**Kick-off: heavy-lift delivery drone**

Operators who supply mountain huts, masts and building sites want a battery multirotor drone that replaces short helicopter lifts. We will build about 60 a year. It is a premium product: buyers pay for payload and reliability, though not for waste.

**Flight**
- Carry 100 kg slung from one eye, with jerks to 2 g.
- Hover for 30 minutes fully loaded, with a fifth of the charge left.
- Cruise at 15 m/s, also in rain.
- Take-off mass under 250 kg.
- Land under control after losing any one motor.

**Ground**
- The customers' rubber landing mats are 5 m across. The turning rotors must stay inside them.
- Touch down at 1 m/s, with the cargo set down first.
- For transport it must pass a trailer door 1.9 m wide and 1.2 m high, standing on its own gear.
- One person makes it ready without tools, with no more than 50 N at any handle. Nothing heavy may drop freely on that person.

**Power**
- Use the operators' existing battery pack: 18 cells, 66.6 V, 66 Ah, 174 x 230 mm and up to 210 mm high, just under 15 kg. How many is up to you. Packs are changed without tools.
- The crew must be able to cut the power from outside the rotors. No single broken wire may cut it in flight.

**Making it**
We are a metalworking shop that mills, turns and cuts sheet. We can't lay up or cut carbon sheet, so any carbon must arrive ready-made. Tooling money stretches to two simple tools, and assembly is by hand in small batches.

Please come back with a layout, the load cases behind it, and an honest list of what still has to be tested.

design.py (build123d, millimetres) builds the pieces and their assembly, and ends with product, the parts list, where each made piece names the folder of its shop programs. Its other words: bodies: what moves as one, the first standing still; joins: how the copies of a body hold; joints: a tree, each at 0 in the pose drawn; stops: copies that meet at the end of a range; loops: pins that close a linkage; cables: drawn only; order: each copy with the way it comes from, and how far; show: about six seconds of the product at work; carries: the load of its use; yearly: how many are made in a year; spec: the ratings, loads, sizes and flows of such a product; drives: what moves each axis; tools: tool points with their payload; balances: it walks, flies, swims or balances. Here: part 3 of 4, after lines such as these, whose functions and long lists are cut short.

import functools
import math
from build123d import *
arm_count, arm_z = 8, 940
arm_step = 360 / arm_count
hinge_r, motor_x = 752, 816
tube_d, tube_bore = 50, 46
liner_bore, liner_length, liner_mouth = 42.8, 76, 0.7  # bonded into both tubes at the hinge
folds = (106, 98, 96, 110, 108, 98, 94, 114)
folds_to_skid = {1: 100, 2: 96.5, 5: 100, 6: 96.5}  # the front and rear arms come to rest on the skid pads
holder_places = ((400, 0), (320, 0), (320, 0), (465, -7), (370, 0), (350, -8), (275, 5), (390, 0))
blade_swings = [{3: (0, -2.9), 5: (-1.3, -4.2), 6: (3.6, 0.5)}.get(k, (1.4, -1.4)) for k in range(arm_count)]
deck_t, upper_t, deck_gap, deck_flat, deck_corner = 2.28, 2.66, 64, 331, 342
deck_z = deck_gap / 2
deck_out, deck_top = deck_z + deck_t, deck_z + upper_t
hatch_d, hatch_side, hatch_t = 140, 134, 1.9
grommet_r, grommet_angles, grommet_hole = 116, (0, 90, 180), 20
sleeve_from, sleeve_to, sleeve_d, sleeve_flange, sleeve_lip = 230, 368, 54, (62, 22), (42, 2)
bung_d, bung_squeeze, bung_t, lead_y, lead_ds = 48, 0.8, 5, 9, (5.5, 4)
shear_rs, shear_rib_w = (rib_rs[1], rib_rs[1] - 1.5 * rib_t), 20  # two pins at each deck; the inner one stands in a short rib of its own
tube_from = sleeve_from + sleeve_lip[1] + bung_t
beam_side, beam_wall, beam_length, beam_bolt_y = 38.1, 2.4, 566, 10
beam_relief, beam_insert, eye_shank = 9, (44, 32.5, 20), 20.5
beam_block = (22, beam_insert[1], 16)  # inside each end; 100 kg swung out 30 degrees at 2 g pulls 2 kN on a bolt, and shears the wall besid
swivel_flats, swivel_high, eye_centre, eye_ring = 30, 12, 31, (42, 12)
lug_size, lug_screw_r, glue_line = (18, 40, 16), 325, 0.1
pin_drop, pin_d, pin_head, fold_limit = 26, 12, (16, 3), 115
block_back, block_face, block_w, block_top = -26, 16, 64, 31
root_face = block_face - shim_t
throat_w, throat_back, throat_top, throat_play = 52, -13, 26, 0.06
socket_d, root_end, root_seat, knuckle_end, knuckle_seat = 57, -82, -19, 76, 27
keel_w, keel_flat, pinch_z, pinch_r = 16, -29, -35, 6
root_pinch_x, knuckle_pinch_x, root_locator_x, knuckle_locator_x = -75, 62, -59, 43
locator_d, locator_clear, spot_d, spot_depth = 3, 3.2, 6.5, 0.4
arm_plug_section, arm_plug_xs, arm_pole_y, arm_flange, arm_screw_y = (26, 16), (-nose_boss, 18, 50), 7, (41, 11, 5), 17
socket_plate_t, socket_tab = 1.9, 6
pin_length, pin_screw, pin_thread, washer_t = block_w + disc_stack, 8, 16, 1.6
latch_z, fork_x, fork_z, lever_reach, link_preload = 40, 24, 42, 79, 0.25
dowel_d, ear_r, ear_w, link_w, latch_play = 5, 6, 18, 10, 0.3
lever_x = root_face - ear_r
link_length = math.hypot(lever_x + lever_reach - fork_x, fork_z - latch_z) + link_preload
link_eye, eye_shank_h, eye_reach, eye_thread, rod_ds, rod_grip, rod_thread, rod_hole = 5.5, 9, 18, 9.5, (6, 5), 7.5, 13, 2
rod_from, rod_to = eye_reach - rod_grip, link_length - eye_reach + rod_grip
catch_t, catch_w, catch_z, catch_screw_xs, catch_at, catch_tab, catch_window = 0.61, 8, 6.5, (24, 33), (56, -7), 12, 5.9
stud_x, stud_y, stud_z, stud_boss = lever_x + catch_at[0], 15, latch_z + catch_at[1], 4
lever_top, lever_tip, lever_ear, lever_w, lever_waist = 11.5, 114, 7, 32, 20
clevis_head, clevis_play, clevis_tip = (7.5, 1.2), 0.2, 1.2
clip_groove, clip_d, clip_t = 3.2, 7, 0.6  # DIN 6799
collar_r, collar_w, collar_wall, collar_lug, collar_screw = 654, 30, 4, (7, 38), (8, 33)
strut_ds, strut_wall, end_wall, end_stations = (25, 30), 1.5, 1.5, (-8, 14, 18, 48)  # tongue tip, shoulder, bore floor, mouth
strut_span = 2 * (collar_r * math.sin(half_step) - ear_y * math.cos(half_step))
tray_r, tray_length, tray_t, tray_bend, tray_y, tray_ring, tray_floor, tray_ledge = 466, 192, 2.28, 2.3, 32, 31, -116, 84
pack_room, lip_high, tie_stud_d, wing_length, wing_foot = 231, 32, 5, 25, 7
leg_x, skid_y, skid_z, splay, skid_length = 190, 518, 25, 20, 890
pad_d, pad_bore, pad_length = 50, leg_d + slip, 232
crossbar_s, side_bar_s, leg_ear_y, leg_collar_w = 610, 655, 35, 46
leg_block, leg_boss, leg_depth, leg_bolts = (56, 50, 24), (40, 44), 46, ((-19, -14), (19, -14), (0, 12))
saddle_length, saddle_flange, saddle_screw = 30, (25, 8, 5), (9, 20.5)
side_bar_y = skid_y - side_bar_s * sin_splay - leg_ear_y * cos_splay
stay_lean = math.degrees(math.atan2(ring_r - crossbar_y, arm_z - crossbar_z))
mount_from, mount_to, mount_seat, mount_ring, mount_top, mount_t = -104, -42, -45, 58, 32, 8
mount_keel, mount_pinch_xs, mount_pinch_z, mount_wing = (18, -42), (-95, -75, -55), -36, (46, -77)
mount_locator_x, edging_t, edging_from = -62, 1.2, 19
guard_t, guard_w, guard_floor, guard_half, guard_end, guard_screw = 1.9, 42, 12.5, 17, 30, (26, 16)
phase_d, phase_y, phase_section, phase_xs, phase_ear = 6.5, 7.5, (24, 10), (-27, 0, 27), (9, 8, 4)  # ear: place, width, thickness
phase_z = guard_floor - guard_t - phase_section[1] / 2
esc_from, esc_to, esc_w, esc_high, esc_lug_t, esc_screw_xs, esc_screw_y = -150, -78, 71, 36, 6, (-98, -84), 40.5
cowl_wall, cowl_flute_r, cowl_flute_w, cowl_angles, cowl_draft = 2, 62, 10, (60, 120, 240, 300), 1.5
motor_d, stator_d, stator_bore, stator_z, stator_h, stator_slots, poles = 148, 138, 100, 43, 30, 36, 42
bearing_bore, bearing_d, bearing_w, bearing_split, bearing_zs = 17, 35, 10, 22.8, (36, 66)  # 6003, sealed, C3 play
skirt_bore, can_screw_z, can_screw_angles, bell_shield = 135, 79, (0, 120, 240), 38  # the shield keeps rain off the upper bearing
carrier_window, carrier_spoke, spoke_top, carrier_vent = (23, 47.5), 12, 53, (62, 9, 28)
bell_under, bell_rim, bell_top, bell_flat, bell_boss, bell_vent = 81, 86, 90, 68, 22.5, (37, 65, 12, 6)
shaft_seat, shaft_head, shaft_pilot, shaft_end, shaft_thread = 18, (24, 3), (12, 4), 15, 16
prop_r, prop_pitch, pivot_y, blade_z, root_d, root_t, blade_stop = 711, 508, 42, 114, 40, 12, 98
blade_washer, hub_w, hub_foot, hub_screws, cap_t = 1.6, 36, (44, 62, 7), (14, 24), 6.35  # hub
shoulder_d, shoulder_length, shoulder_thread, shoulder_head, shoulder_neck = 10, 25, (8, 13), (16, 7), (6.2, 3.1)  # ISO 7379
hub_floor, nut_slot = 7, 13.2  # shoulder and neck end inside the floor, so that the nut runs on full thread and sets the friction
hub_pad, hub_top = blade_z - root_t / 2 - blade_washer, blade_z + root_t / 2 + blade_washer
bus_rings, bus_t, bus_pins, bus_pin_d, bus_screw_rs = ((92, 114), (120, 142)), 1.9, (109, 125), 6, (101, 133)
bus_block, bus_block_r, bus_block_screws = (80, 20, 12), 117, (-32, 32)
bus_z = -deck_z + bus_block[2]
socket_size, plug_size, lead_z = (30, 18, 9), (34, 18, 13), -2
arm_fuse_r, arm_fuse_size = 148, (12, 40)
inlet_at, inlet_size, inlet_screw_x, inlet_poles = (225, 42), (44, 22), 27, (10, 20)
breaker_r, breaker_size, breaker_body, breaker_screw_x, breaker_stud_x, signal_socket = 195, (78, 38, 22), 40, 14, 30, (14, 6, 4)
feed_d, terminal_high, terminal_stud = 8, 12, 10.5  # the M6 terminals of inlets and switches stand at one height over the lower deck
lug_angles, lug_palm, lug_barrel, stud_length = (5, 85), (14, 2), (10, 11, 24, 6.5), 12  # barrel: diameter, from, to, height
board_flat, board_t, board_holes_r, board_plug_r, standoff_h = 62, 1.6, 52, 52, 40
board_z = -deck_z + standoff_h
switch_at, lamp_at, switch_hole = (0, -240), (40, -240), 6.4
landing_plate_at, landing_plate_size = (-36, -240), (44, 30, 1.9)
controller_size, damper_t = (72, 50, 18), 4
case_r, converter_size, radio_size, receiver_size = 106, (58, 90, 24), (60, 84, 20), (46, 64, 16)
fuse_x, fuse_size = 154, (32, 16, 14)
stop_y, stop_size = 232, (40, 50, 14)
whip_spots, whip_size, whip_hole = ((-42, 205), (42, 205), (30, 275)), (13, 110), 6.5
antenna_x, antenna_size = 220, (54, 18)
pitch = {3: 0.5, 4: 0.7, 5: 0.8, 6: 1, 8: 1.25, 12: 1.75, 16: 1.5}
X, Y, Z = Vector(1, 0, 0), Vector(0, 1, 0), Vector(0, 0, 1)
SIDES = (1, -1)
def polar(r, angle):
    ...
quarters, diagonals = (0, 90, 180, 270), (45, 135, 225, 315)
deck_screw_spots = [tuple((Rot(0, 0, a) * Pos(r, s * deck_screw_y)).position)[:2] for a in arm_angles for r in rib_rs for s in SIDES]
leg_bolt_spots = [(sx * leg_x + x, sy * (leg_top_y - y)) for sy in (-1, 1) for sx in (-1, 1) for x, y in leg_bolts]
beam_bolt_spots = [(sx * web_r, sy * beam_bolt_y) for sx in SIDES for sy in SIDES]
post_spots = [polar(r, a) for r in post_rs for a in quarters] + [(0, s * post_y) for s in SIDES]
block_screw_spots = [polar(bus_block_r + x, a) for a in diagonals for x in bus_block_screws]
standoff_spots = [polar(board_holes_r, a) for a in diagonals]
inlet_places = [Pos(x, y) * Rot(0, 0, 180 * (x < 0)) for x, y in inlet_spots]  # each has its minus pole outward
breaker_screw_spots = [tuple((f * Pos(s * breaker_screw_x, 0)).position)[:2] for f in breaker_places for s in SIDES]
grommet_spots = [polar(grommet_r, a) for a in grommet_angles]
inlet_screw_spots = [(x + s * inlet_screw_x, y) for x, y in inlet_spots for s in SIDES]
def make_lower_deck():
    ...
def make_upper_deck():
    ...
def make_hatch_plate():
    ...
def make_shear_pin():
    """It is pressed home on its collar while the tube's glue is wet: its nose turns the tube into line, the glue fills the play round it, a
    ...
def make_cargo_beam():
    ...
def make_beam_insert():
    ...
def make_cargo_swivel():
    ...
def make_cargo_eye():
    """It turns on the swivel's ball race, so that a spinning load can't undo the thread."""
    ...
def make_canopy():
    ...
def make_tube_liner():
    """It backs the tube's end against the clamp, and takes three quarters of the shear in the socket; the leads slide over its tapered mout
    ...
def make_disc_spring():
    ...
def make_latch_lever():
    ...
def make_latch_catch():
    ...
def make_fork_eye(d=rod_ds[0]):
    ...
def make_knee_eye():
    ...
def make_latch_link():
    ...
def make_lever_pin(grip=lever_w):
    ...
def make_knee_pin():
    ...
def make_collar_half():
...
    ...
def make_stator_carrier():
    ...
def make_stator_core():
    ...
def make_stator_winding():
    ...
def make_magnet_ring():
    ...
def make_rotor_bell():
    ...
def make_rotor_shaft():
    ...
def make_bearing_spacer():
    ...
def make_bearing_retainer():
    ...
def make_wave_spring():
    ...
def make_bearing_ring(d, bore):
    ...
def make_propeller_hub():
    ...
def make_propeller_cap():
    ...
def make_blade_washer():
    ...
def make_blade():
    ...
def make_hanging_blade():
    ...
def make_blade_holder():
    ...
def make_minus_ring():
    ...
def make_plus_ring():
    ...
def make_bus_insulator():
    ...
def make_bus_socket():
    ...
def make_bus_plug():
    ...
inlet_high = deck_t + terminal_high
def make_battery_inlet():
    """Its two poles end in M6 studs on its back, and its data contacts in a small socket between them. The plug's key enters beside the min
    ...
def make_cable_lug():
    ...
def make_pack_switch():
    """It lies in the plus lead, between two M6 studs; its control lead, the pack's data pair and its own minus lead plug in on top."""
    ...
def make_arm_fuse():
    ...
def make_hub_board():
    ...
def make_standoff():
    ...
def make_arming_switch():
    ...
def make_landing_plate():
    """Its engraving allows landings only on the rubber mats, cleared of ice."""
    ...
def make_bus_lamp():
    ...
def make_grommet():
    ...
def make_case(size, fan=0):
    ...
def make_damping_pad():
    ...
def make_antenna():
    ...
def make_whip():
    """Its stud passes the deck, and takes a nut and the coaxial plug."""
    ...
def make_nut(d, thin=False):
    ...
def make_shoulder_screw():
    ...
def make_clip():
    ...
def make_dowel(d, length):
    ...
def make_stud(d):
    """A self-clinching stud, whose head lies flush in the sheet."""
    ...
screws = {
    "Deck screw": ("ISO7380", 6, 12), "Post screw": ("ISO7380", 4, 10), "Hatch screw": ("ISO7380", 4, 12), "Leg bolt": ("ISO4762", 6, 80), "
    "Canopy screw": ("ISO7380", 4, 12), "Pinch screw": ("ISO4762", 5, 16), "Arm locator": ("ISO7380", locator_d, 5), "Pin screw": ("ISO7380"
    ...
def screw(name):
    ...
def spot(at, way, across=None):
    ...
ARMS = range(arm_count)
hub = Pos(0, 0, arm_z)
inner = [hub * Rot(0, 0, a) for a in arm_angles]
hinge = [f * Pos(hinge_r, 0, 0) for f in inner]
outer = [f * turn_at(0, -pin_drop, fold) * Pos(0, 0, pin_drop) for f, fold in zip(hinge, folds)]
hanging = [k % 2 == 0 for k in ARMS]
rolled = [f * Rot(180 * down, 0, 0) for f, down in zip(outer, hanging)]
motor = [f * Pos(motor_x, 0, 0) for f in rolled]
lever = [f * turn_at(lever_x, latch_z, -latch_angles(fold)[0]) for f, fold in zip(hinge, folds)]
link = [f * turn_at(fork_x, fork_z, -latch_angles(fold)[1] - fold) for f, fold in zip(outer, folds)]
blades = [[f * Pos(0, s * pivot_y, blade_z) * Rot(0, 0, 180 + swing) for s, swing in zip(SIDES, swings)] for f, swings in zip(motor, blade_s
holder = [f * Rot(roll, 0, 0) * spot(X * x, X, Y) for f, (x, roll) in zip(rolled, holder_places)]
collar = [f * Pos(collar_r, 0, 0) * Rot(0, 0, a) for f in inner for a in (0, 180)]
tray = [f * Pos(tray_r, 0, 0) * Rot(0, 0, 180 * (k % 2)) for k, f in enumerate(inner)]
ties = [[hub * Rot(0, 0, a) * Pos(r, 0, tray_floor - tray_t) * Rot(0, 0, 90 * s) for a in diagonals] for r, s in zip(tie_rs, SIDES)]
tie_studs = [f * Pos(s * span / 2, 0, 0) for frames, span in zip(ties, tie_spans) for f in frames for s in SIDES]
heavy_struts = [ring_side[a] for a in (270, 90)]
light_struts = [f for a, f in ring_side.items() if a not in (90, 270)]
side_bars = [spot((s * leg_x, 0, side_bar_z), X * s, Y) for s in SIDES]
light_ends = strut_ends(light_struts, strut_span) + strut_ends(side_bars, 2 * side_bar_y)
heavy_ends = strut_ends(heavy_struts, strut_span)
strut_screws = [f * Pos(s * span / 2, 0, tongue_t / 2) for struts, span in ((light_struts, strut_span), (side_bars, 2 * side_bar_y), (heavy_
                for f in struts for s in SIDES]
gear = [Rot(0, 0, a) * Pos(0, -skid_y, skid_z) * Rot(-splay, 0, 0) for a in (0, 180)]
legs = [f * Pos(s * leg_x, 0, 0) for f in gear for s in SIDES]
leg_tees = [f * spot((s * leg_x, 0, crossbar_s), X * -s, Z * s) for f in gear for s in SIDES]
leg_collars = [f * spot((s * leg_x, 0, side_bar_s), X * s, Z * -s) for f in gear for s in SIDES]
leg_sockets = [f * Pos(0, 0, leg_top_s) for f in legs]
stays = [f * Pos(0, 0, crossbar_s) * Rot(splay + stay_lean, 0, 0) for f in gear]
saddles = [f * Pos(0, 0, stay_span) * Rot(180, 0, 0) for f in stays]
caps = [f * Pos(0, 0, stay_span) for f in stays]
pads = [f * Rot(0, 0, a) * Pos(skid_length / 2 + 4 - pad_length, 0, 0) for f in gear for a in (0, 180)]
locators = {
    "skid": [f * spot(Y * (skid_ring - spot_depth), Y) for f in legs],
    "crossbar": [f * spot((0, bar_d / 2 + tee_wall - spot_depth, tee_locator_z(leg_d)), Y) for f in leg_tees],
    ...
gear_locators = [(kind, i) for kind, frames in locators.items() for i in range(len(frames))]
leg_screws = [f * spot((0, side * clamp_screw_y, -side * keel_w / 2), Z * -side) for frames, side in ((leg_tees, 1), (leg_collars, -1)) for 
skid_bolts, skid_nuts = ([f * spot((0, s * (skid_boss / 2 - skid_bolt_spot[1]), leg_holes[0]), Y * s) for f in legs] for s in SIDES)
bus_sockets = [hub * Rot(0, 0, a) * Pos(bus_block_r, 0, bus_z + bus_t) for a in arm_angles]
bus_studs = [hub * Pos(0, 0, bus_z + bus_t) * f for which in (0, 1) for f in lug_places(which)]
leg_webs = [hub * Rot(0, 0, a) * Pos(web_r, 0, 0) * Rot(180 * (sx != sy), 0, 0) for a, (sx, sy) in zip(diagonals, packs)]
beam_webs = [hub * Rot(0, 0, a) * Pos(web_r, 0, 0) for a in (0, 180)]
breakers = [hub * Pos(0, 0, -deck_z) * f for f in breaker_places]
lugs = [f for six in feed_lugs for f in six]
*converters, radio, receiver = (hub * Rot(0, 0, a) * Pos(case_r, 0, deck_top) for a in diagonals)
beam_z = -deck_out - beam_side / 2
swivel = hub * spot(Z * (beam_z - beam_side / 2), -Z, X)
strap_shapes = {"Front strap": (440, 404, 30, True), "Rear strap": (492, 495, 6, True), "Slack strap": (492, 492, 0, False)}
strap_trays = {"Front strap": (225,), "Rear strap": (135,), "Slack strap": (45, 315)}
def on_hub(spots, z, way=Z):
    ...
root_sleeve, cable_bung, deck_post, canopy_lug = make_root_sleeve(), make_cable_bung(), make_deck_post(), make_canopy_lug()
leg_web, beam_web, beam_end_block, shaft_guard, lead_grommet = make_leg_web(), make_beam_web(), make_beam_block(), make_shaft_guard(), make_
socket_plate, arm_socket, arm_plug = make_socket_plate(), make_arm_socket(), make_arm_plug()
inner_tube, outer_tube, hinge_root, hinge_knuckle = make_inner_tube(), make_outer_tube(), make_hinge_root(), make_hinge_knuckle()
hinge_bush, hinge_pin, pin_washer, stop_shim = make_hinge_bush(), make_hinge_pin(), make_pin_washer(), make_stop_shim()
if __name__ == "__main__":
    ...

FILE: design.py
    latch_lever, latch_link, lever_pin, knee_pin, fork_pin, clip = make_latch_lever(), make_latch_link(), make_lever_pin(), make_knee_pin(), make_dowel(dowel_d, ear_w), make_clip()
    latch_catch, fork_eye, knee_eye, disc_spring, tube_liner = make_latch_catch(), make_fork_eye(), make_knee_eye(), make_disc_spring(), make_tube_liner()
    shear_pin, tie_stud, bus_stud = make_shear_pin(), make_stud(tie_stud_d), make_stud(6)
    cable_lug, pack_switch, arm_fuse = make_cable_lug(), make_pack_switch(), make_arm_fuse()
    window_edging, phase_socket, phase_plug = make_window_edging(), make_phase_connector(*phase_xs[:2], -1), make_phase_connector(*phase_xs[1:], 1)
    bearing_retainer, bearing_spring = make_bearing_retainer(), make_wave_spring()
    grommet, whip, converter, fuse_holder = make_grommet(), make_whip(), make_case(converter_size), make_case(fuse_size)
    straps = {name: make_strap(*shape) for name, shape in strap_shapes.items()}
    short_tray_tie, friction_washer, shoulder_screw = make_short_tray_tie(), make_blade_washer(), make_shoulder_screw()
    collar_half, strut_end, heavy_strut_end, tray_side, tray_tie = make_collar_half(), make_strut_end(), make_heavy_strut_end(), make_tray_side(), make_tray_tie()
    strut, heavy_strut, side_bar = make_strut(strut_ds[0], strut_span), make_strut(strut_ds[1], strut_span), make_strut(strut_ds[0], 2 * side_bar_y)
    leg, skid, crossbar, stay, skid_pad = make_leg(), make_skid(), make_crossbar(), make_stay(), make_skid_pad()
    skid_tee, leg_tee, stay_tee, leg_collar, leg_socket = make_skid_tee(), make_leg_tee(), make_stay_tee(), make_leg_collar(), make_leg_socket()
    stay_saddle, stay_cap, motor_mount, motor_cowl, speed_controller = make_stay_saddle(), make_stay_cap(), make_motor_mount(), make_motor_cowl(), make_speed_controller()
    stator_carrier, stator_core, stator_winding, magnet_ring = make_stator_carrier(), make_stator_core(), make_stator_winding(), make_magnet_ring()
    rotor_bell, rotor_shaft, bearing_spacer = make_rotor_bell(), make_rotor_shaft(), make_bearing_spacer()
    outer_ring, inner_ring = make_bearing_ring(bearing_d, bearing_split + 0.2), make_bearing_ring(bearing_split, bearing_bore)
    propeller_hub, propeller_cap, blade, hanging_blade, blade_holder = make_propeller_hub(), make_propeller_cap(), make_blade(), make_hanging_blade(), make_blade_holder()
    bus_insulator, bus_socket, bus_plug, battery_inlet, standoff, antenna = make_bus_insulator(), make_bus_socket(), make_bus_plug(), make_battery_inlet(), make_standoff(), make_antenna()
    assembly = Compound(children=[
        hub * Pos(0, 0, -deck_out) * make_lower_deck(),  # Lower deck-1
        hub * Pos(0, 0, deck_z) * make_upper_deck(),  # Upper deck-1
        hub * Pos(0, 0, deck_top) * make_hatch_plate(),  # Hatch plate-1
        *[f * deck_post for f in on_hub(post_spots, -deck_z)],  # Deck post
        *[f * screw("Post screw") for f in on_hub(post_spots, -deck_out, -Z) + on_hub(post_spots[4:], deck_top)],  # Post screw
        *[f * screw("Hatch screw") for f in on_hub(post_spots[:4], deck_top + hatch_t)],  # Hatch screw
        *[f * leg_web for f in leg_webs],  # Leg web
        *[f * beam_web for f in beam_webs],  # Beam web
        *[f * screw("Deck screw") for f in on_hub(deck_screw_spots, -deck_out, -Z) + on_hub(deck_screw_spots, deck_top)],  # Deck screw
        *[f * screw("Leg bolt") for f in on_hub(leg_bolt_spots, deck_top)],  # Leg bolt
        hub * Pos(0, 0, beam_z) * make_cargo_beam(),  # Cargo beam-1
        *[f * screw("Beam bolt") for f in on_hub(beam_bolt_spots, deck_top)],  # Beam bolt
        *[f * Pos(0, 0, -deck_out - beam_wall - beam_block[2]) * beam_end_block for f in beam_webs],  # Beam block
        swivel * make_cargo_swivel(),  # Cargo swivel-1
        swivel * make_cargo_eye(),  # Cargo eye-1
        hub * Pos(0, 0, beam_z - beam_side / 2 + beam_wall) * make_beam_insert(),  # Beam insert-1
        hub * make_canopy(),  # Canopy-1
        *[hub * Rot(0, 0, a) * Pos(lug_screw_r, 0, -deck_z) * canopy_lug for a in quarters],  # Canopy lug
        *[f * screw("Canopy screw") for f in on_hub([polar(lug_screw_r, a) for a in quarters], -deck_out, -Z)],  # Canopy screw
        *[f * spot(X * sleeve_from, X, Y) * root_sleeve for f in inner],  # Root sleeve
        *[f * spot(X * sleeve_from, X, Y) * cable_bung for f in inner],  # Cable bung
        *[f * inner_tube for f in inner],  # Inner tube
        *[f * spot((r, 0, s * tube_bore / 2), Z * s) * shear_pin for f in inner for r in shear_rs for s in SIDES],  # Shear pin
        *[f[k] * spot(X * x, X * s) * tube_liner for k in ARMS for f, x, s in ((hinge, root_seat, -1), (outer, knuckle_seat + socket_plate_t, 1))],  # Tube liner
        *[f * tray_side for f in tray],  # Tray side
        *[f * tray_tie for f in ties[0]],  # Tray tie
        *[f * short_tray_tie for f in ties[1]],  # Short tray tie
        *[f * spot(Z * 2 * tray_t, -Z) * tie_stud for f in tie_studs],  # Tie stud
        *[f * Rot(180, 0, 0) * make_nut(5) for f in tie_studs],  # Tie nut
        *[hub * Rot(0, 0, a) * straps["Front strap"] for a in strap_trays["Front strap"]],  # Front strap
        *[hub * Rot(0, 0, a) * straps["Rear strap"] for a in strap_trays["Rear strap"]],  # Rear strap
        *[hub * Rot(0, 0, a) * straps["Slack strap"] for a in strap_trays["Slack strap"]],  # Slack strap
        *[f * collar_half for f in collar],  # Collar half
        *[f * spot((collar_screw[0], collar_lug[0], s * collar_screw[1]), Y) * screw("Collar screw") for f in collar for s in SIDES],  # Collar screw
        *[f * strut for f in light_struts],  # Ring strut
        *[f * side_bar for f in side_bars],  # Side bar
        *[f * heavy_strut for f in heavy_struts],  # Heavy strut
        *[f * strut_end for f in light_ends],  # Strut end
        *[f * heavy_strut_end for f in heavy_ends],  # Heavy strut end
        *[f * screw("Strut screw") for f in strut_screws],  # Strut screw
        *[f * leg_socket for f in leg_sockets],  # Leg socket
        *[f * leg for f in legs],  # Leg
        *[f * leg_collar for f in leg_collars],  # Leg collar
        *[f * leg_tee for f in leg_tees],  # Leg tee
        *[f * Pos(0, 0, crossbar_s) * crossbar for f in gear],  # Crossbar
        *[f * stay_tee for f in stays],  # Stay tee
        *[f * stay for f in stays],  # Stay
        *[f * stay_saddle for f in saddles],  # Stay saddle
        *[f * stay_cap for f in caps],  # Stay cap
        *[f * Pos(x * saddle_screw[0], y * saddle_screw[1], saddle_flange[2]) * screw("Saddle screw") for f in caps for x in SIDES for y in SIDES],  # Saddle screw
        *[f * skid_tee for f in legs],  # Skid tee
        *[f * skid for f in gear],  # Skid
        *[f * skid_pad for f in pads],  # Skid pad
        *[locators[kind][i] * screw("Gear locator") for kind, i in gear_locators],  # Gear locator
        *[f * screw("Leg screw") for f in leg_screws],  # Leg screw
        *[f * screw("Skid bolt") for f in skid_bolts],  # Skid bolt
        *[f * make_nut(5) for f in skid_nuts],  # Skid nut
        *[f * hinge_root for f in hinge],  # Hinge root
        *[f * spot(X * root_face, X, Y) * stop_shim for f in hinge],  # Stop shim
        *[f * hinge_knuckle for f in outer],  # Hinge knuckle
        *[f * spot((0, s * throat_w / 2, -pin_drop), Y * -s) * hinge_bush for f in outer for s in SIDES],  # Hinge bush
        *[f * spot((0, -block_w / 2, -pin_drop), Y) * hinge_pin for f in hinge],  # Hinge pin
        *[f * spot((0, block_w / 2, -pin_drop), Y) * disc_spring for f in hinge],  # Disc spring
        *[f * spot((0, pin_length - block_w / 2, -pin_drop), Y) * pin_washer for f in hinge],  # Pin washer
        *[f * spot((0, pin_length - block_w / 2 + washer_t, -pin_drop), Y) * screw("Pin screw") for f in hinge],  # Pin screw
        *[f[k] * spot((x, keel_w / 2, pinch_z), Y) * screw("Pinch screw") for k in ARMS for f, x in ((hinge, root_pinch_x), (outer, knuckle_pinch_x))],  # Pinch screw
        *[f[k] * spot((x, s * (socket_d / 2 - spot_depth), 0), Y * s) * screw("Arm locator") for k in ARMS for f, x in ((hinge, root_locator_x), (outer, knuckle_locator_x)) for s in SIDES],  # Arm locator
        *[f * latch_lever for f in lever],  # Latch lever
        *[f * latch_catch for f in lever],  # Latch catch
        *[f * spot((x, lever_w / 2 + catch_t, catch_z), Y) * screw("Catch screw") for f in lever for x in catch_screw_xs],  # Catch screw
        *[f * spot((stud_x, stud_y, stud_z), Y) * screw("Catch stud") for f in outer],  # Catch stud
        *[f * spot((0, 0, 0), X, Y) * latch_link for f in link],  # Latch link
        *[f * spot((0, 0, 0), Y, X) * fork_eye for f in link],  # Fork eye
        *[f * spot(X * link_length, Y, -X) * knee_eye for f in link],  # Knee eye
        *[f * spot(X * (link_length - eye_reach), -X, Z) * make_nut(rod_ds[1], thin=True) for f in link],  # Link nut
        *[f * spot(Y * -lever_w / 2, Y) * lever_pin for f in lever],  # Lever pin
        *[f * spot((lever_reach, -lever_waist / 2, 0), Y) * knee_pin for f in lever],  # Knee pin
        *[f * spot((x, w / 2 + clevis_play, 0), Y, -Z) * clip for f in lever for x, w in ((0, lever_w), (lever_reach, lever_waist))],  # Pin clip
        *[f * spot((fork_x, -ear_w / 2, fork_z), Y) * fork_pin for f in outer],  # Fork pin
        *[f * outer_tube for f in rolled],  # Outer tube
        *[f * spot(X * knuckle_seat, X, Y) * socket_plate for f in outer],  # Socket plate
        *[f * arm_socket for f in outer],  # Arm socket
        *[f * spot((knuckle_seat, s * arm_screw_y, 0), -X) * screw("Socket screw") for f in outer for s in SIDES],  # Socket screw
        *[f * arm_plug for f in outer],  # Arm plug
        *[f * motor_mount for f in motor],  # Motor mount
        *[f * spot((x, mount_keel[0] / 2, mount_pinch_z), Y) * screw("Mount screw") for f in motor for x in mount_pinch_xs],  # Mount screw
        *[f * spot((mount_locator_x, s * (mount_ring / 2 - spot_depth), 0), Y * s) * screw("Mount locator") for f in motor for s in SIDES],  # Mount locator
        *[f * window_edging for f in motor],  # Window edging
        *[f * shaft_guard for f in motor],  # Shaft guard
        *[f * spot((*p, mount_top - mount_t - guard_t), -Z) * screw("Guard screw") for f in motor for p in guard_screw_spots],  # Guard screw
        *[f * Pos(0, 0, phase_z) * phase_socket for f in motor],  # Phase socket
        *[f * Pos(0, 0, phase_z) * phase_plug for f in motor],  # Phase plug
        *[f * spot((*p, guard_floor - guard_t - phase_ear[2]), -Z) * screw("Connector screw") for f in motor for p in phase_screw_spots],  # Connector screw
        *[f * Pos(carrier_vent[0], 0, mount_top) * lead_grommet for f in motor],  # Vent grommet
        *[f * speed_controller for f in motor],  # Speed controller
        *[f * Pos(*p, mount_top + esc_lug_t) * screw("Controller screw") for f in motor for p in esc_screw_spots],  # Controller screw
        *[f * motor_cowl for f in motor],  # Motor cowl
        *[f * spot((*p, mount_top - cowl_wall), -Z) * screw("Cowl screw") for f in motor for p in cowl_screw_spots],  # Cowl screw
        *[f * stator_carrier for f in motor],  # Stator carrier
        *[f * spot((*p, mount_top - mount_t), -Z) * screw("Motor screw") for f in motor for p in motor_bolt_spots],  # Motor screw
        *[f * stator_core for f in motor],  # Stator core
        *[f * stator_winding for f in motor],  # Stator winding
        *[f * Pos(0, 0, z) * outer_ring for f in motor for z in bearing_zs],  # Bearing outer ring
        *[f * Pos(0, 0, z) * inner_ring for f in motor for z in bearing_zs],  # Bearing inner ring
        *[f * bearing_spacer for f in motor],  # Bearing spacer
        *[f * bearing_retainer for f in motor],  # Bearing retainer
        *[f * bearing_spring for f in motor],  # Wave spring
        *[f * rotor_shaft for f in motor],  # Rotor shaft
        *[f * spot(Z * bearing_zs[0], -Z) * make_nut(shaft_thread) for f in motor],  # Shaft nut
        *[f * rotor_bell for f in motor],  # Rotor bell
        *[f * magnet_ring for f in motor],  # Magnet ring
        *[f * Rot(0, 0, a) * spot((motor_d / 2, 0, can_screw_z), X) * screw("Magnet ring screw") for f in motor for a in can_screw_angles],  # Magnet ring screw
        *[f * propeller_hub for f in motor],  # Propeller hub
        *[f * Pos(*p, bell_top + hub_foot[2]) * screw("Hub screw") for f in motor for p in hub_screw_spots],  # Hub screw
        *[f * Pos(0, s * pivot_y, z) * friction_washer for f in motor for z in (hub_pad, hub_top - blade_washer) for s in SIDES],  # Blade washer
        *[f * Pos(0, 0, hub_top) * propeller_cap for f in motor],  # Propeller cap
        *[f * Pos(0, s * pivot_y, hub_top + cap_t) * shoulder_screw for f in motor for s in SIDES],  # Blade bolt
        *[f * spot((0, s * pivot_y, hub_pad - hub_floor), -Z, Y) * make_nut(shoulder_thread[0]) for f in motor for s in SIDES],  # Blade nut
        *[f * hanging_blade for k in ARMS if hanging[k] for f in blades[k]],  # Hanging blade
        *[f * blade for k in ARMS if not hanging[k] for f in blades[k]],  # Standing blade

        *[f * blade_holder for f in holder],  # Blade holder
        *[hub * Rot(0, 0, a) * Pos(bus_block_r, 0, -deck_z) * bus_insulator for a in diagonals],  # Bus insulator
        *[f * screw("Insulator screw") for f in on_hub(block_screw_spots, -deck_out, -Z)],  # Insulator screw
        hub * Pos(0, 0, bus_z) * make_minus_ring(),  # Minus ring-1
        hub * Pos(0, 0, bus_z) * make_plus_ring(),  # Plus ring-1
        *[f * screw("Ring screw") for f in on_hub([polar(r, a) for r in bus_screw_rs for a in diagonals], bus_z + bus_t)],  # Ring screw
        *[f * bus_socket for f in bus_sockets],  # Bus socket
        *[f * Pos(0, 0, socket_size[2]) * bus_plug for f in bus_sockets],  # Bus plug
        *[f * Pos(arm_fuse_r, lead_y, lead_z) * arm_fuse for f in inner],  # Arm fuse
        *[f * Pos(0, 0, -bus_t) * bus_stud for f in bus_studs],  # Bus stud
        *[f * cable_lug for f in lugs],  # Cable lug
        *[f * Pos(0, 0, lug_palm[1]) * make_nut(6) for f in lugs],  # Bus nut
        *[f * pack_switch for f in breakers],  # Pack switch
        *[f * screw("Switch screw") for f in on_hub(breaker_screw_spots, -deck_out, -Z)],  # Switch screw
        *[hub * Pos(0, 0, -deck_out) * f * battery_inlet for f in inlet_places],  # Battery inlet
        *[f * screw("Inlet screw") for f in on_hub(inlet_screw_spots, -deck_z)],  # Inlet screw
        *[f * standoff for f in on_hub(standoff_spots, -deck_z)],  # Standoff
        hub * Pos(0, 0, board_z) * make_hub_board(),  # Hub board-1
        *[f * screw("Board screw") for f in on_hub(standoff_spots, -deck_out, -Z) + on_hub(standoff_spots, board_z + board_t)],  # Board screw
        hub * spot((*switch_at, -deck_out), -Z, X) * make_arming_switch(),  # Arming switch-1
        hub * spot((*switch_at, -deck_out), -Z, X) * make_nut(6, thin=True),  # Switch nut-1
        hub * spot((*lamp_at, -deck_out), -Z, X) * make_bus_lamp(),  # Bus lamp-1
        hub * Pos(*lamp_at, -deck_z) * make_nut(6, thin=True),  # Lamp nut-1
        hub * Pos(*landing_plate_at, -deck_out - landing_plate_size[2]) * make_landing_plate(),  # Landing plate-1
        *[f * grommet for f in on_hub(grommet_spots, deck_z)],  # Grommet
        hub * Pos(0, 0, deck_top + hatch_t) * make_damping_pad(),  # Damping pad-1
        hub * Pos(0, 0, deck_top + hatch_t + damper_t) * make_case(controller_size),  # Flight controller-1
        *[hub * Pos(s * fuse_x, 0, deck_top) * fuse_holder for s in SIDES],  # Fuse holder
        *[f * converter for f in converters],  # Converter
        hub * Pos(0, stop_y, -deck_z) * make_case(stop_size),  # Stop receiver-1
        *[f * whip for f in on_hub(whip_spots, -deck_out, -Z)],  # Link antenna
        *[f * make_nut(6, thin=True) for f in on_hub(whip_spots, -deck_z)],  # Antenna nut
        radio * make_case(radio_size, 38),  # Radio-1
        receiver * make_case(receiver_size),  # RTK receiver-1
        *[hub * Pos(s * antenna_x, 0, deck_top) * antenna for s in SIDES],  # Antenna
    ])


# Product

def copy(name, k=0):
    return f"{name}-{k + 1}"


def copies(name, count, k=0):
    """The k-th set of count copies."""
    return [copy(name, k * count + n) for n in range(count)]


def point(frame, *p):
    return list((frame * Pos(*p)).position)


def heading(frame, way):
    return list((frame * Pos(way)).position - frame.position)


def put(what, frame, way, travel):
    return {"put": [what] if isinstance(what, str) else what, "from": heading(frame, way), "travel": travel}


def group(name, first, steps, frame, way, travel):
    return [{"group": name, "steps": [{"put": [first] if isinstance(first, str) else first}, *steps]}, put("@" + name, frame, way, travel)]


def made(material, finish, *names):
    return {name: {"folder": name.lower().replace(" ", "_"), "material": material, "finish": finish} for name in names}


def unit(name, grams, finish="#1b1c1e plastic", **more):
    return {"bought": name, "grams": grams, "finish": finish, **more}


def carbon_tube(d, bore, length):
    return unit(f"carbon fibre tube {d} x {bore:g}, {length:.0f} long", round(1.55e-3 * math.pi / 4 * (d**2 - bore**2) * length), "#17191b plastic", material="carbon fibre")


def thread(male, d, start, end):
    return {"male": male, "d": d, "pitch": pitch[d], "from": start, "to": end}


def studs(x, foot):
    return [thread(True, 6, [s * x, 0, foot], [s * x, 0, foot + terminal_stud]) for s in SIDES]


black = "#202327 anodised aluminium"
outrunner = "frameless outrunner motor 138 x 30, 36N42P, 45 rpm/V, 11.4 kW peak"
lifting_point = "ball-bearing swivel lifting point M12, 500 kg"
# Screws without a locknut and the cargo swivel are set with medium threadlocker, and pressed rings and dowels with retaining compound; neither is listed as a join
pieces = {
    **made("aluminium 7075-T6", black, "Hinge root", "Hinge knuckle", "Latch lever", "Propeller hub", "Propeller cap", "Leg"),
    **made("aluminium 6061-T6", black, "Lower deck", "Upper deck", "Hatch plate", "Root sleeve", "Leg web", "Beam web", "Deck post", "Cargo beam", "Collar half", "Strut end",
           "Heavy strut end", "Leg socket", "Leg collar", "Leg tee", "Crossbar", "Stay tee", "Stay", "Stay saddle", "Stay cap", "Skid tee", "Skid",
           "Motor mount", "Stator carrier", "Rotor bell", "Tube liner", "Socket plate"),
    **made("aluminium 6061-T6", "aluminium", "Canopy lug", "Beam insert", "Beam block", "Bearing spacer", "Bearing retainer"),
    **made("aluminium 5052-H32", black, "Tray side", "Tray tie", "Short tray tie", "Shaft guard", "Landing plate"),
    **made("stainless steel 420", "stainless steel", "Hinge pin", "Lever pin", "Knee pin", "Shear pin", "Rotor shaft"),
    **made("stainless steel 304", "stainless steel", "Stop shim"),
    **made("stainless steel 303", "blackened steel", "Latch link", "Fork eye", "Knee eye"),
    "Latch catch": {"folder": "latch_catch", "material": "stainless spring steel 301", "finish": "blackened steel", "flexible": True},
    **made("acetal (POM)", "#1b1c1e plastic", "Blade washer"),
    **made("rubber EPDM", "black rubber", "Cable bung"),
    **made("phosphor bronze", "bronze", "Hinge bush"),
    **made("copper", "black paint", "Minus ring"),
    **made("copper", "red paint", "Plus ring"),
    **made("phenolic laminate", "#7a4a22 plastic", "Bus insulator"),
    **made("foam", "#2a2c2e foam", "Blade holder", "Skid pad", "Damping pad"),
    **made("PA6", "#1b1c1e plastic", "Motor cowl"),
    **made("ASA", "#1b35a8 paint", "Canopy"),
    **made("FR4", "green", "Hub board"),
    "Inner tube": carbon_tube(tube_d, tube_bore, hinge_r + root_seat - tube_from),
    "Outer tube": carbon_tube(tube_d, tube_bore, motor_x + mount_seat - knuckle_seat),
    **{name: carbon_tube(d, d - 2 * strut_wall, span - 2 * end_stations[2])
       for name, d, span in (("Ring strut", strut_ds[0], strut_span), ("Heavy strut", strut_ds[1], strut_span), ("Side bar", strut_ds[0], 2 * side_bar_y))},
    "Standing blade": unit("folding propeller blade 56 x 20, anticlockwise", 293, material="carbon fibre"),
    "Hanging blade": unit("folding propeller blade 56 x 20, clockwise", 293, material="carbon fibre"),
    "Stator core": unit(outrunner, 770, "steel"),
    "Stator winding": unit(outrunner, 430, "copper"),
    "Magnet ring": unit(outrunner, 485, "blackened steel"),
    "Speed controller": unit("potted speed controller 25-80 V, 70 A, 200 A peak, isolated CAN and PWM", 420, black),
    "Bearing outer ring": {"bought": "BEARING 6003"},
    "Bearing inner ring": {"bought": "BEARING 6003"},
    **{name: {"bought": f"{standard} M{d}x{length}"} for name, (standard, d, length) in screws.items()},
    **{name: {"bought": "{} M{}x{}".format(*screws[name]), "finish": "zinc steel"} for name in ("Arm locator", "Pin screw")},
    **{name: {"bought": f"ISO10511 M{d}"} for name, d in (("Tie nut", 5), ("Skid nut", 5), ("Bus nut", 6), ("Blade nut", 8), ("Shaft nut", "16x1.5"))},
    "Link nut": {"bought": f"ISO4035 M{rod_ds[1]}"}, "Tie stud": {"bought": f"STUD M5x{stud_length}"}, "Bus stud": {"bought": f"STUD M6x{stud_length}"},
    "Pin washer": {"bought": f"ISO7089 M{pin_screw}"}, "Pin clip": {"bought": f"DIN6799 {clip_groove}", "flexible": True},
    "Fork pin": {"bought": f"ISO2338 {dowel_d}x{ear_w}"},
    "Disc spring": unit("two nested disc springs DIN 2093 A 25, 3.55 high when free", 9, "blackened steel", material="spring steel"),
    "Wave spring": unit("bearing preload wave spring for a 35 bore, 3 high when free, 150 N at 1.5", 1, "steel", material="spring steel"),
    "Blade bolt": unit(f"shoulder screw ISO 7379 {shoulder_d} x {shoulder_length}, M8, 12.9", 29, "zinc steel", material="alloy steel 42CrMo4",
                       threads=[thread(True, shoulder_thread[0], [0, 0, -shoulder_length - shoulder_neck[1]], [0, 0, -shoulder_length - shoulder_thread[1]])]),
    "Cargo swivel": unit(lifting_point, 85, "zinc steel", material="alloy steel 42CrMo4", threads=[thread(True, 12, [0, 0, 0], [0, 0, -eye_shank])]),
    "Cargo eye": unit(lifting_point, 155, "zinc steel", material="alloy steel 42CrMo4"),
    **{name: unit("polyester strap 25 mm with cam buckle, 1250 N", 42, "#1b1c1e fabric", material="fabric") for name in strap_shapes},
    "Bus socket": unit("keyed two-pole power socket 120 A, 200 A peak", 14, "#d9a514 plastic"),
    "Bus plug": unit("keyed two-pole power plug 120 A, 200 A peak", 18, "#d9a514 plastic"),
    "Arm fuse": unit("sleeved in-line fuse 80 V 100 A, slow", 14),
    "Arm socket": unit("keyed flange socket, sealed, two poles 120 A, 200 A peak, and four signal contacts", 22,
                       threads=[thread(False, 3, *([knuckle_seat + socket_plate_t + x, s * arm_screw_y, 0] for x in (0, arm_flange[2]))) for s in SIDES]),
    "Arm plug": unit("keyed latching plug, sealed, two poles 120 A, 200 A peak, and four signal contacts", 20),
    "Phase socket": unit("keyed three-pole socket 100 A, 200 A peak, with fixing ear", 12),
    "Phase plug": unit("keyed three-pole plug 100 A, 200 A peak, with fixing ear", 12),
    "Vent grommet": unit(f"oval rubber grommet for a {carrier_vent[2]} x {carrier_vent[1]} mm hole", 1, "black rubber", material="rubber"),
    "Window edging": unit(f"rubber edging strip {mount_top - edging_from} x {edging_t}", 2, "black rubber", material="rubber"),
    "Cable lug": unit("crimped cable lug 25 mm2, M6, with sleeve", 9, "tin", material="copper"),
    "Pack switch": unit("latching solid-state main switch 80 V, 150 A, 400 A peak, with M6 studs, a minus lead fused 1 A for its own supply, precharge, "
                        "floating 12 V inputs ON and OFF (0.3 s delay), a state contact and isolated CAN for current and voltage", 100, black,
                        threads=[thread(False, 3, [s * breaker_screw_x, 0, 0], [s * breaker_screw_x, 0, 7]) for s in SIDES] + studs(breaker_stud_x, terminal_high)),
    "Battery inlet": unit("keyed anti-spark battery panel socket, 10 mm poles, 80 V, 180 A, 380 A peak, with M6 studs and two data contacts", 70,
                          threads=[thread(False, 3, [s * inlet_screw_x, 0, 0], [s * inlet_screw_x, 0, -6]) for s in SIDES] + studs(inlet_poles[1] / 2, inlet_high)),
    "Standoff": unit(f"hexagon standoff M3 x {standoff_h}, tapped through", 2, "aluminium", threads=[thread(False, 3, [0, 0, 0], [0, 0, standoff_h])]),
    "Arming switch": unit("sealed two-pole changeover toggle switch with locking lever, 30 V 3 A, M6 x 0.75 bush", 6, threads=[{**thread(True, 6, [0, 0, -deck_t], [0, 0, 5]), "pitch": 0.75}]),
    "Bus lamp": unit("LED panel lamp 24-80 V 0.5 W with fused leads, M6 x 0.75 bush", 5, "#c0281e plastic", threads=[{**thread(True, 6, [0, 0, 0], [0, 0, -14]), "pitch": 0.75}]),
    **{name: {"bought": "ISO4035 M6x0.75"} for name in ("Switch nut", "Lamp nut", "Antenna nut")},
    "Grommet": unit(f"rubber grommet for a {grommet_hole} mm hole", 2, "black rubber", material="rubber"),
    "Flight controller": unit("flight controller 5 V 2 A with two supply inputs, two CAN buses, three inertial units and barometer", 95),
    "Fuse holder": unit("fuse holder with a blade fuse 80 V 5 A", 12),
    "Converter": unit("isolated DC converter 36-100 V to 12 V 5 A and 5 V 5 A, short-circuit proof", 180, "aluminium"),
    "Radio": unit("radio link 12 V 10 W with fan", 110),
    "Stop receiver": unit("two-channel remote stop receiver 12 V 1 W with one START and two STOP relays", 35),
    "Link antenna": unit("whip antenna with a panel stud M6 x 0.75", 18, threads=[{**thread(True, 6, [0, 0, 0], [0, 0, -10]), "pitch": 0.75}]),
    "RTK receiver": unit("dual RTK receiver 5 V 2 W", 60),
    "Antenna": unit("GNSS antenna, self-adhesive", 45),
}
pieces["Latch link"]["threads"] = [thread(True, d, [0, 0, end], [0, 0, end + s * rod_thread]) for d, end, s in zip(rod_ds, (rod_from, rod_to), SIDES)]
for name, d in zip(("Fork eye", "Knee eye"), rod_ds):
    pieces[name]["threads"] = [thread(False, d, [eye_reach, 0, 0], [eye_reach - eye_thread, 0, 0])]


def blade_copy(k, side):
    return copy("Hanging blade" if hanging[k] else "Standing blade", k // 2 * 2 + side)


bodies, joints, stops, loops, drives, joins = {"frame": [copy("Lower deck")]}, [], [], [], [], []
unfolded, holders_off, holders_turned, blades_open = {}, {}, {}, {}
tray_studs = [[i for i, f in enumerate(tie_studs) if math.degrees(math.atan2(f.position.Y, f.position.X)) % 360 // arm_step == k] for k in ARMS]
holder_park = lever_x + lever_tip + 1  # between the latch lever and the folded blades' tips

for k in ARMS:
    n, across, rotor_axis = k + 1, heading(hinge[k], Y), heading(motor[k], Z)
    arm, rotor, fold = f"arm {n}", f"rotor {n}", f"fold {n}"
    root, knuckle, inner_copy, outer_copy = (copy(name, k) for name in ("Hinge root", "Hinge knuckle", "Inner tube", "Outer tube"))
    bodies[arm] = [knuckle, outer_copy, copy("Tube liner", 2 * k + 1), copy("Pinch screw", 2 * k + 1), *copies("Arm locator", 2, 2 * k + 1)] + [c for name, count in (
        ("Hinge bush", 2), ("Fork pin", 1), ("Catch stud", 1), ("Motor mount", 1), ("Mount screw", 3), ("Mount locator", 2), ("Window edging", 1), ("Speed controller", 1),
        ("Controller screw", 4), ("Phase socket", 1), ("Phase plug", 1), ("Motor cowl", 1), ("Cowl screw", 4), ("Stator carrier", 1), ("Motor screw", 4),
        ("Stator core", 1), ("Stator winding", 1), ("Bearing outer ring", 2), ("Bearing retainer", 1), ("Wave spring", 1), ("Vent grommet", 1), ("Shaft guard", 1),
        ("Guard screw", 2), ("Connector screw", 2), ("Socket plate", 1), ("Arm socket", 1), ("Socket screw", 2), ("Arm plug", 1)) for c in copies(name, count, k)]
    bodies[rotor] = [c for name, count in (
        ("Rotor bell", 1), ("Rotor shaft", 1), ("Magnet ring", 1), ("Magnet ring screw", 3), ("Bearing inner ring", 2), ("Bearing spacer", 1), ("Shaft nut", 1), ("Propeller hub", 1),
        ("Hub screw", 4), ("Blade washer", 4), ("Propeller cap", 1), ("Blade bolt", 2), ("Blade nut", 2)) for c in copies(name, count, k)]
    bodies[f"lever {n}"] = [copy(name, k) for name in ("Latch lever", "Lever pin", "Knee pin", "Latch catch")] + copies("Pin clip", 2, k) + copies("Catch screw", 2, k)
    bodies[f"link {n}"] = [copy(name, k) for name in ("Latch link", "Fork eye", "Knee eye", "Link nut")]
    bodies[f"holder {n}"] = [copy("Blade holder", k)]

    unfolded[fold] = -folds[k]
    fold_end = folds_to_skid.get(k, fold_limit) - folds[k]
    rest = [copy("Rotor bell" if hanging[k] else "Motor cowl", k), copy("Skid pad", {1: 3, 2: 2, 5: 1, 6: 0}[k])] if k in folds_to_skid else [knuckle, root]
    opened = {f"blade {n}{letter}": -s * 90 - swing for letter, s, swing in zip("ab", SIDES, blade_swings[k])}
    blades_open.update(opened)
    travel = holder_places[k][0] - holder_park
    holders_off[f"holder {n}.slide"], holders_turned[f"holder {n}.turn"] = travel, 180
    slid = {fold: -folds[k], f"holder {n}.slide": travel}
    freed = {**slid, f"holder {n}.turn": 180}
    joints += [
        {"name": fold, "type": "hinge", "on": "frame", "moves": arm, "at": point(hinge[k], 0, 0, -pin_drop), "axis": across,
         "range": [-folds[k], fold_end], "holds_by": [copy("Hinge bush", 2 * k), root]},
        {"name": f"lever {n}", "type": "hinge", "on": "frame", "moves": f"lever {n}", "at": point(lever[k], 0, 0, 0), "axis": across},
        {"name": f"knee {n}", "type": "hinge", "on": f"lever {n}", "moves": f"link {n}", "at": point(lever[k], lever_reach, 0, 0), "axis": across},
        # Slid off the blades, the holder is pulled sideways off the tube for flight
        {"name": f"holder {n}", "type": "turn-slide", "on": arm, "moves": f"holder {n}", "at": point(holder[k], 0, 0, 0), "axis": heading(outer[k], -X),
         "range": [0, travel], "after": slid, "comes_out": True, "holds_by": [copy("Blade holder", k), outer_copy]},
        {"name": rotor, "type": "hinge", "on": arm, "moves": rotor, "at": point(motor[k], 0, 0, bearing_zs[1]), "axis": rotor_axis, "after": {**freed, **opened}},
    ]
    loops.append({"between": [f"link {n}", arm], "at": point(outer[k], fork_x, 0, fork_z), "axis": across})
    stops += [{"joint": fold, "at": -folds[k], "between": [knuckle, copy("Stop shim", k)]}, {"joint": fold, "at": fold_end, "between": rest}]
    for side, (name, angle) in enumerate(opened.items()):
        bodies[name] = [blade_copy(k, side)]
        joints.append({"name": name, "type": "hinge", "on": rotor, "moves": name, "at": point(blades[k][side], 0, 0, 0), "axis": rotor_axis,
                       "range": [angle - blade_stop, angle + blade_stop], "after": freed, "holds_by": [copy("Blade washer", 4 * k + 2 + side), blade_copy(k, side)]})
        stops += [{"joint": name, "at": angle + s * blade_stop, "between": [blade_copy(k, side), copy("Propeller hub", k)]} for s in SIDES]
    drives.append({"joint": rotor, "by": [copy("Stator core", k), copy("Magnet ring", k)], "rated": 19, "peak": 34.9, "speed": 2478 * 6})

    joins += [[copy("Pin clip", 2 * k + i), copy(pin, k), "snap"] for i, pin in enumerate(("Lever pin", "Knee pin"))]
    joins += [[c, inner_copy, "clamp"] for c in (root, *copies("Collar half", 2, k))] + [[c, outer_copy, "clamp"] for c in (knuckle, copy("Motor mount", k))]
    joins += [[copy(a, k), copy(b, k), how] for a, b, how in (
        ("Root sleeve", "Inner tube", "glue"), ("Tray side", "Inner tube", "glue"), ("Stator core", "Stator carrier", "glue"), ("Magnet ring", "Rotor bell", "press"),
        ("Stop shim", "Hinge root", "glue"), ("Rotor shaft", "Rotor bell", "press"), ("Fork pin", "Hinge knuckle", "press"), ("Cable bung", "Root sleeve", "press"),
        ("Window edging", "Motor mount", "glue"), ("Phase plug", "Phase socket", "press"), ("Arm plug", "Arm socket", "press"), ("Vent grommet", "Stator carrier", "press"))]
    joins += [[c, copy(b, k), "press"] for a, b in (("Hinge bush", "Hinge knuckle"), ("Bearing inner ring", "Rotor shaft")) for c in copies(a, 2, k)]
    joins += [[c, copy("Root sleeve", k), "press"] for c in copies("Shear pin", 4, k)]
    joins += [[copy("Bearing outer ring", 2 * k), copy("Stator carrier", k), "press"]] + [[*pair, "glue"] for pair in zip(copies("Tube liner", 2, k), (inner_copy, outer_copy))]
    joins += [[copy("Tie stud", i), copy("Tray side", k), "press"] for i in tray_studs[k]]

bodies["eye"] = [copy("Cargo eye")]
joints.append({"name": "swivel", "type": "hinge", "on": "frame", "moves": "eye", "at": point(swivel, 0, 0, swivel_high), "axis": heading(swivel, Z), "slack": True})

strut_copies = copies("Ring strut", len(light_struts)) + copies("Side bar", 2) + copies("Heavy strut", 2)
strut_end_copies = copies("Strut end", len(light_ends)) + copies("Heavy strut end", len(heavy_ends))
joins += [[end, strut_copies[i // 2], "glue"] for i, end in enumerate(strut_end_copies)]
for i in range(4):
    joins += [[copy(name, i), copy("Leg", i), how] for name, how in (("Leg socket", "glue"), ("Leg collar", "clamp"), ("Leg tee", "clamp"))]
    joins += [[copy("Leg tee", i), copy("Crossbar", i // 2), "glue"], [copy("Skid tee", i), copy("Skid", i // 2), "glue"],
              [copy("Skid pad", i), copy("Skid", i // 2), "glue"], [copy("Canopy lug", i), copy("Canopy"), "glue"]]
for i in range(2):
    joins += [[copy(a, i), copy(b, i), how] for a, b, how in (("Stay tee", "Crossbar", "glue"), ("Stay tee", "Stay", "glue"), ("Stay saddle", "Stay", "glue"),
                                                              ("Stay saddle", "Heavy strut", "clamp"), ("Stay cap", "Heavy strut", "clamp"))]
for i in range(len(bus_sockets)):
    joins += [[copy("Bus socket", i), copy(ring), "solder"] for ring in ("Minus ring", "Plus ring")] + [[copy("Bus plug", i), copy("Bus socket", i), "press"]]
joins += [[stud, copy(ring), "press"] for i, ring in enumerate(("Minus ring", "Plus ring")) for stud in copies("Bus stud", 4, i)]
strap_copies = [(copy(name, i), angle, strap_shapes[name][3]) for name, angles in strap_trays.items() for i, angle in enumerate(angles)]
joins += [[c, copy("Inner tube" if round_arm else "Tray side", angle // 45 - i), "tie"] for c, angle, round_arm in strap_copies for i in (0, 1)]
avionics = [*copies("Fuse holder", 2), *copies("Converter", 2), copy("Radio"), copy("RTK receiver"), *copies("Antenna", 2)]
joins += [[c, copy("Upper deck"), "glue"] for c in avionics] + [[copy("Damping pad"), copy(name), "glue"] for name in ("Hatch plate", "Flight controller")]
joins += [[c, copy("Upper deck"), "press"] for c in copies("Grommet", 3)] + [[copy(name), copy("Lower deck"), "glue"] for name in ("Stop receiver", "Landing plate")]


def hub_steps():
    steps = [{"put": [copy("Lower deck")]}, put(copies("Bus insulator", 4), hub, Z, 20), put(copies("Insulator screw", 8), hub, -Z, 15)]
    steps += group("bus", [copy("Minus ring"), copy("Plus ring")], [put(copies("Bus stud", len(bus_studs)), hub, -Z, 15), put(copies("Bus socket", arm_count), hub, Z, 15)], hub, Z, 20)
    steps += [put(copies("Ring screw", 8), hub, Z, 20), put(copies("Standoff", 4), hub, Z, 20), put(copies("Board screw", 4), hub, -Z, 15),
              put(copies("Deck post", len(post_spots)), hub, Z, 20), put(copies("Post screw", len(post_spots)), hub, -Z, 15),
              put(copies("Battery inlet", 4), hub, -Z, 45), put(copies("Inlet screw", 8), hub, Z, 40),
              put(copies("Pack switch", 4), hub, Z, 20), put(copies("Switch screw", 8), hub, -Z, 15),
              put(copies("Cable lug", len(lugs)), hub, Z, 20), put(copies("Bus nut", len(lugs)), hub, Z, 20),
              put(copy("Arming switch"), hub, Z, 25), put(copy("Switch nut"), hub, -Z, 20), put(copy("Bus lamp"), hub, -Z, 20), put(copy("Lamp nut"), hub, Z, 15), put(copy("Landing plate"), hub, -Z, 15),
              put(copy("Stop receiver"), hub, Z, 20), put(copies("Link antenna", 3), hub, -Z, 15), put(copies("Antenna nut", 3), hub, Z, 15)]
    for k in ARMS:
        steps += group(f"inner arm {k + 1}", copy("Root sleeve", k), [
            put(copy("Inner tube", k), inner[k], X, 145), *(put([copy("Shear pin", 4 * k + i + n) for n in (0, 2)], hub, Z * s, 15) for i, s in enumerate(SIDES)),
            put(copy("Tube liner", 2 * k), inner[k], X, liner_length + 5)], hub, Z, 50)
    steps += [put(copy(name, i), frame, X, 80) for name, frames in (("Leg web", leg_webs), ("Beam web", beam_webs)) for i, frame in enumerate(frames)]
    steps += [put(copy("Upper deck"), hub, Z, 20), put(copies("Grommet", 3), hub, Z, 15), put(copies("Deck screw", len(deck_screw_spots)), hub, -Z, 15),
              put(copies("Deck screw", len(deck_screw_spots), 1), hub, Z, 15), put([copy("Post screw", i) for i in range(len(post_spots), 2 * len(post_spots) - 4)], hub, Z, 15),
              put(copies("Leg socket", 4), hub, -Z, 20), put(copies("Leg bolt", 12), hub, Z, 85)]
    steps += group("beam", copy("Cargo beam"), [put(copy("Beam insert"), hub, X, beam_length / 2 + 30), put([copy("Cargo swivel"), copy("Cargo eye")], hub, -Z, 25)], hub, -Z, 25)
    return steps + [put(copy("Beam block", i), frame, X, 30) for i, frame in enumerate(beam_webs)] + [put(copies("Beam bolt", 4), hub, Z, 95)]


def locator_steps(kind, *numbers):
    return [put(copy("Gear locator", gear_locators.index((kind, i))), locators[kind][i], Z, 10) for i in numbers]


def strut_steps(i, frame, way, *more):
    ends = [put(copy_name, frame, X * s, 35) for copy_name, s in zip(strut_end_copies[2 * i:], SIDES)]
    return group(f"strut {i + 1}", strut_copies[i], [*ends, *more], frame, way, 30) + [put(copies("Strut screw", 2, i), frame, Z, 20)]


def gear_steps():
    steps = []
    for i, frame in enumerate(legs):
        steps += [put(copy("Leg", i), frame, -Z, leg_depth + 5), put(copy("Leg collar", i), frame, -Z, side_bar_s + 20),
                  *locator_steps("socket", i), put(copy("Leg screw", 4 + i), leg_screws[4 + i], Z, 20)]
    for i, frame in enumerate(side_bars):
        steps += strut_steps(len(light_struts) + i, frame, Z)
    for i, frame in enumerate(gear):
        left, right = 2 * i, 2 * i + 1
        steps += group(f"brace {i + 1}", copy("Crossbar", i), [
            put(copy("Stay tee", i), frame, X, leg_x + 20), put(copy("Leg tee", left), frame, X, 40), put(copy("Leg tee", right), frame, -X, 40),
            put(copy("Stay", i), stays[i], Z, 40), put(copy("Stay saddle", i), stays[i], Z, 40),
            *locator_steps("crossbar", left, right), *(step for kind in ("stay tee", "stay", "saddle") for step in locator_steps(kind, i))], frame, -Z, crossbar_s + 20)
        steps += [put(copy("Leg screw", n), leg_screws[n], Z, 20) for n in (left, right)]
    return steps


def skid_steps():
    steps = []
    for i, frame in enumerate(gear):
        left, right = 2 * i, 2 * i + 1
        steps += group(f"skid {i + 1}", copy("Skid", i), [
            step for n, s in zip((left, right), SIDES)
            for step in (put(copy("Skid tee", n), frame, X * s, skid_length / 2 - leg_x + 30), *locator_steps("skid", n), put(copy("Skid pad", n), frame, X * s, pad_length))], frame, -Z, 40)
        steps += [put(copies("Skid bolt", 2, i), frame, Y, 50), put(copies("Skid nut", 2, i), frame, -Y, 15)]
    return steps


def ring_steps():
    steps = []
    for k in ARMS:
        steps += group(f"tray side {k + 1}", copy("Tray side", k), [put([copy("Tie stud", i) for i in tray_studs[k]], hub, Z, 15)], inner[k], X, hinge_r - tray_r + tray_length / 2)
    steps += [{"put": [copy(name, i)], "path": [[0, 0, -lip_high - 12], [*polar(450, a), 0]]} for name in ("Short tray tie", "Tray tie") for i, a in enumerate(diagonals)]
    steps += [put(copies("Tie nut", 16), hub, -Z, 15)]
    for k in ARMS:
        steps += [put(copy("Collar half", i), collar[i], Y, 35) for i in (2 * k, 2 * k + 1)] + [put(copies("Collar screw", 2, i), collar[i], Y, 20) for i in (2 * k, 2 * k + 1)]
    for i, frame in enumerate(light_struts):
        steps += strut_steps(i, frame, Z)
    for i, frame in enumerate(heavy_struts):
        steps += strut_steps(len(light_struts) + len(side_bars) + i, frame, Vector(0, *polar(1, 90 + stay_lean)), *locator_steps("strut", 2 * i, 2 * i + 1))
        steps += [put(copy("Stay cap", i), caps[i], Z, 25), put(copies("Saddle screw", 4, i), caps[i], Z, 20)]
    return steps + [{"put": [c], "in_place": "tied"} for c, *_ in strap_copies]


def socket_steps(i, frame):
    return [put(copy("Arm locator", 2 * i + n), frame, Y * s, 10) for n, s in enumerate(SIDES)] + [put(copy("Pinch screw", i), frame, Y, 20)]


def arm_steps(k):
    """The controller's leads end in bare contacts, which are fed through the window and down the open tube as it is set on, and then clipped into the arm's socket."""
    h, m, n = hinge[k], motor[k], k + 1

    def part(name, frame, way, travel, count=1):
        return put(copies(name, count, k), frame, way, travel)

    def bearing(i, way):
        return put([copy("Bearing outer ring", 2 * k + i), copy("Bearing inner ring", 2 * k + i)], m, way, 25)

    rod_steps = group(f"link {n}", copy("Latch link", k), [part("Link nut", link[k], X, 20), part("Knee eye", link[k], X, 12), part("Fork eye", link[k], -X, 12)], outer[k], Z, 30)
    knuckle = group(f"knuckle {n}", copy("Hinge knuckle", k), [put(copy("Hinge bush", 2 * k + i), h, Y * s, 20) for i, s in enumerate(SIDES)] + [
        *rod_steps, part("Fork pin", h, Y, 30), part("Catch stud", h, Y, 10)], outer[k], -X, 55) + socket_steps(2 * k + 1, outer[k])
    bell = group(f"bell {n}", copy("Rotor bell", k), [part("Rotor shaft", m, Z, 70), part("Magnet ring", m, -Z, 30)] + [
        put(copy("Magnet ring screw", 3 * k + i), m * Rot(0, 0, a), X, 10) for i, a in enumerate(can_screw_angles)], m, Z, 60)
    outrunner_steps = group(f"motor {n}", copy("Stator carrier", k), [
        part("Vent grommet", m, Z, 15), put([copy("Stator core", k), copy("Stator winding", k)], m, Z, 45), part("Wave spring", m, Z, 20), bearing(1, Z), *bell,
        part("Bearing spacer", m, -Z, 45), bearing(0, -Z), part("Bearing retainer", m, -Z, 25), part("Shaft nut", m, -Z, 25)], m, Z, 25)
    lower_blade = 0 if hanging[k] else 1
    outer_arm = [
        {"put": [copy("Motor mount", k)]}, part("Outer tube", m, -X, 65), put(copy("Tube liner", 2 * k + 1), m, -X, liner_length + 5),
        *(put(copy("Mount locator", 2 * k + i), m, Y * s, 10) for i, s in enumerate(SIDES)), part("Mount screw", m, Y, 25, 3), part("Window edging", m, Z, 15),
        *outrunner_steps, part("Motor screw", m, -Z, 25, 4), part("Shaft guard", m, -Z, 30), part("Guard screw", m, -Z, 20, 2),
        part("Speed controller", m, Z, 20), part("Controller screw", m, Z, 45, 4),
        *group(f"socket {n}", copy("Arm socket", k), [part("Socket plate", m, -X, 25), part("Socket screw", m, -X, 25, 2)], m, -X, 30),
        part("Phase socket", m, -Z, 50), part("Phase plug", m, X, 15), part("Connector screw", m, -Z, 15, 2), part("Motor cowl", m, -Z, 85), part("Cowl screw", m, -Z, 90, 4),
        part("Propeller hub", m, Z, 15), part("Hub screw", m, Z, 35, 4), *(put(copy("Blade nut", 2 * k + i), m, Y * s, 30) for i, s in enumerate(SIDES)),
        put(copies("Blade washer", 2, 2 * k), m, Z, 20),
        put(blade_copy(k, lower_blade), m, Z, 45), put(blade_copy(k, 1 - lower_blade), m, Z, 45), put(copies("Blade washer", 2, 2 * k + 1), m, Z, 10),
        part("Propeller cap", m, Z, 10), part("Blade bolt", m, Z, 45, 2), part("Blade holder", m, -X, holder_places[k][0]), *knuckle]
    drop = Vector(heading(outer[k], X * 15))
    return [part("Hinge root", h, X, 65), *socket_steps(2 * k, h), part("Stop shim", h, X, 10),
            {"group": f"outer arm {n}", "steps": outer_arm}, {"put": [f"@outer arm {n}"], "path": [list(drop), list(drop + Vector(heading(h, X * 90)))]},
            part("Hinge pin", h, -Y, 70), part("Disc spring", h, Y, 6), part("Pin washer", h, Y, 5), part("Pin screw", h, Y, 20),
            part("Arm plug", outer[k], -X, 40), part("Latch lever", lever[k], Z, 30),
            part("Lever pin", h, -Y, 40), part("Knee pin", h, -Y, 30), part("Pin clip", lever[k], Z, 8, 2), part("Latch catch", h, Y, 5), part("Catch screw", h, Y, 10, 2)]


def harness_steps(k):
    """Before the hinge goes on, the inner harness is fed through the window in the upper deck and out along the open tube, arm plug first, and made fast in the hub."""
    ways = (("Cable bung", ((-30, 0, 0), (0, 0, 80))), ("Bus plug", ((0, 0, 10), (60, 0, 0), (0, 0, 60))), ("Arm fuse", ((0, 0, 60),)))
    return [{"put": [copy(name, k)], "path": [heading(inner[k], Vector(p)) for p in path]} for name, path in ways]


order = hub_steps() + gear_steps() + ring_steps() + [step for k in ARMS for step in harness_steps(k) + arm_steps(k)] + skid_steps()
order += [put(copy("Hub board"), hub, Z, 40), put(copies("Board screw", 4, 1), hub, Z, 40), put(copy("Hatch plate"), hub, Z, 20), put(copies("Hatch screw", 4), hub, Z, 20),
          put([*avionics, copy("Damping pad")], hub, Z, 20), put(copy("Flight controller"), hub, Z, 20)]
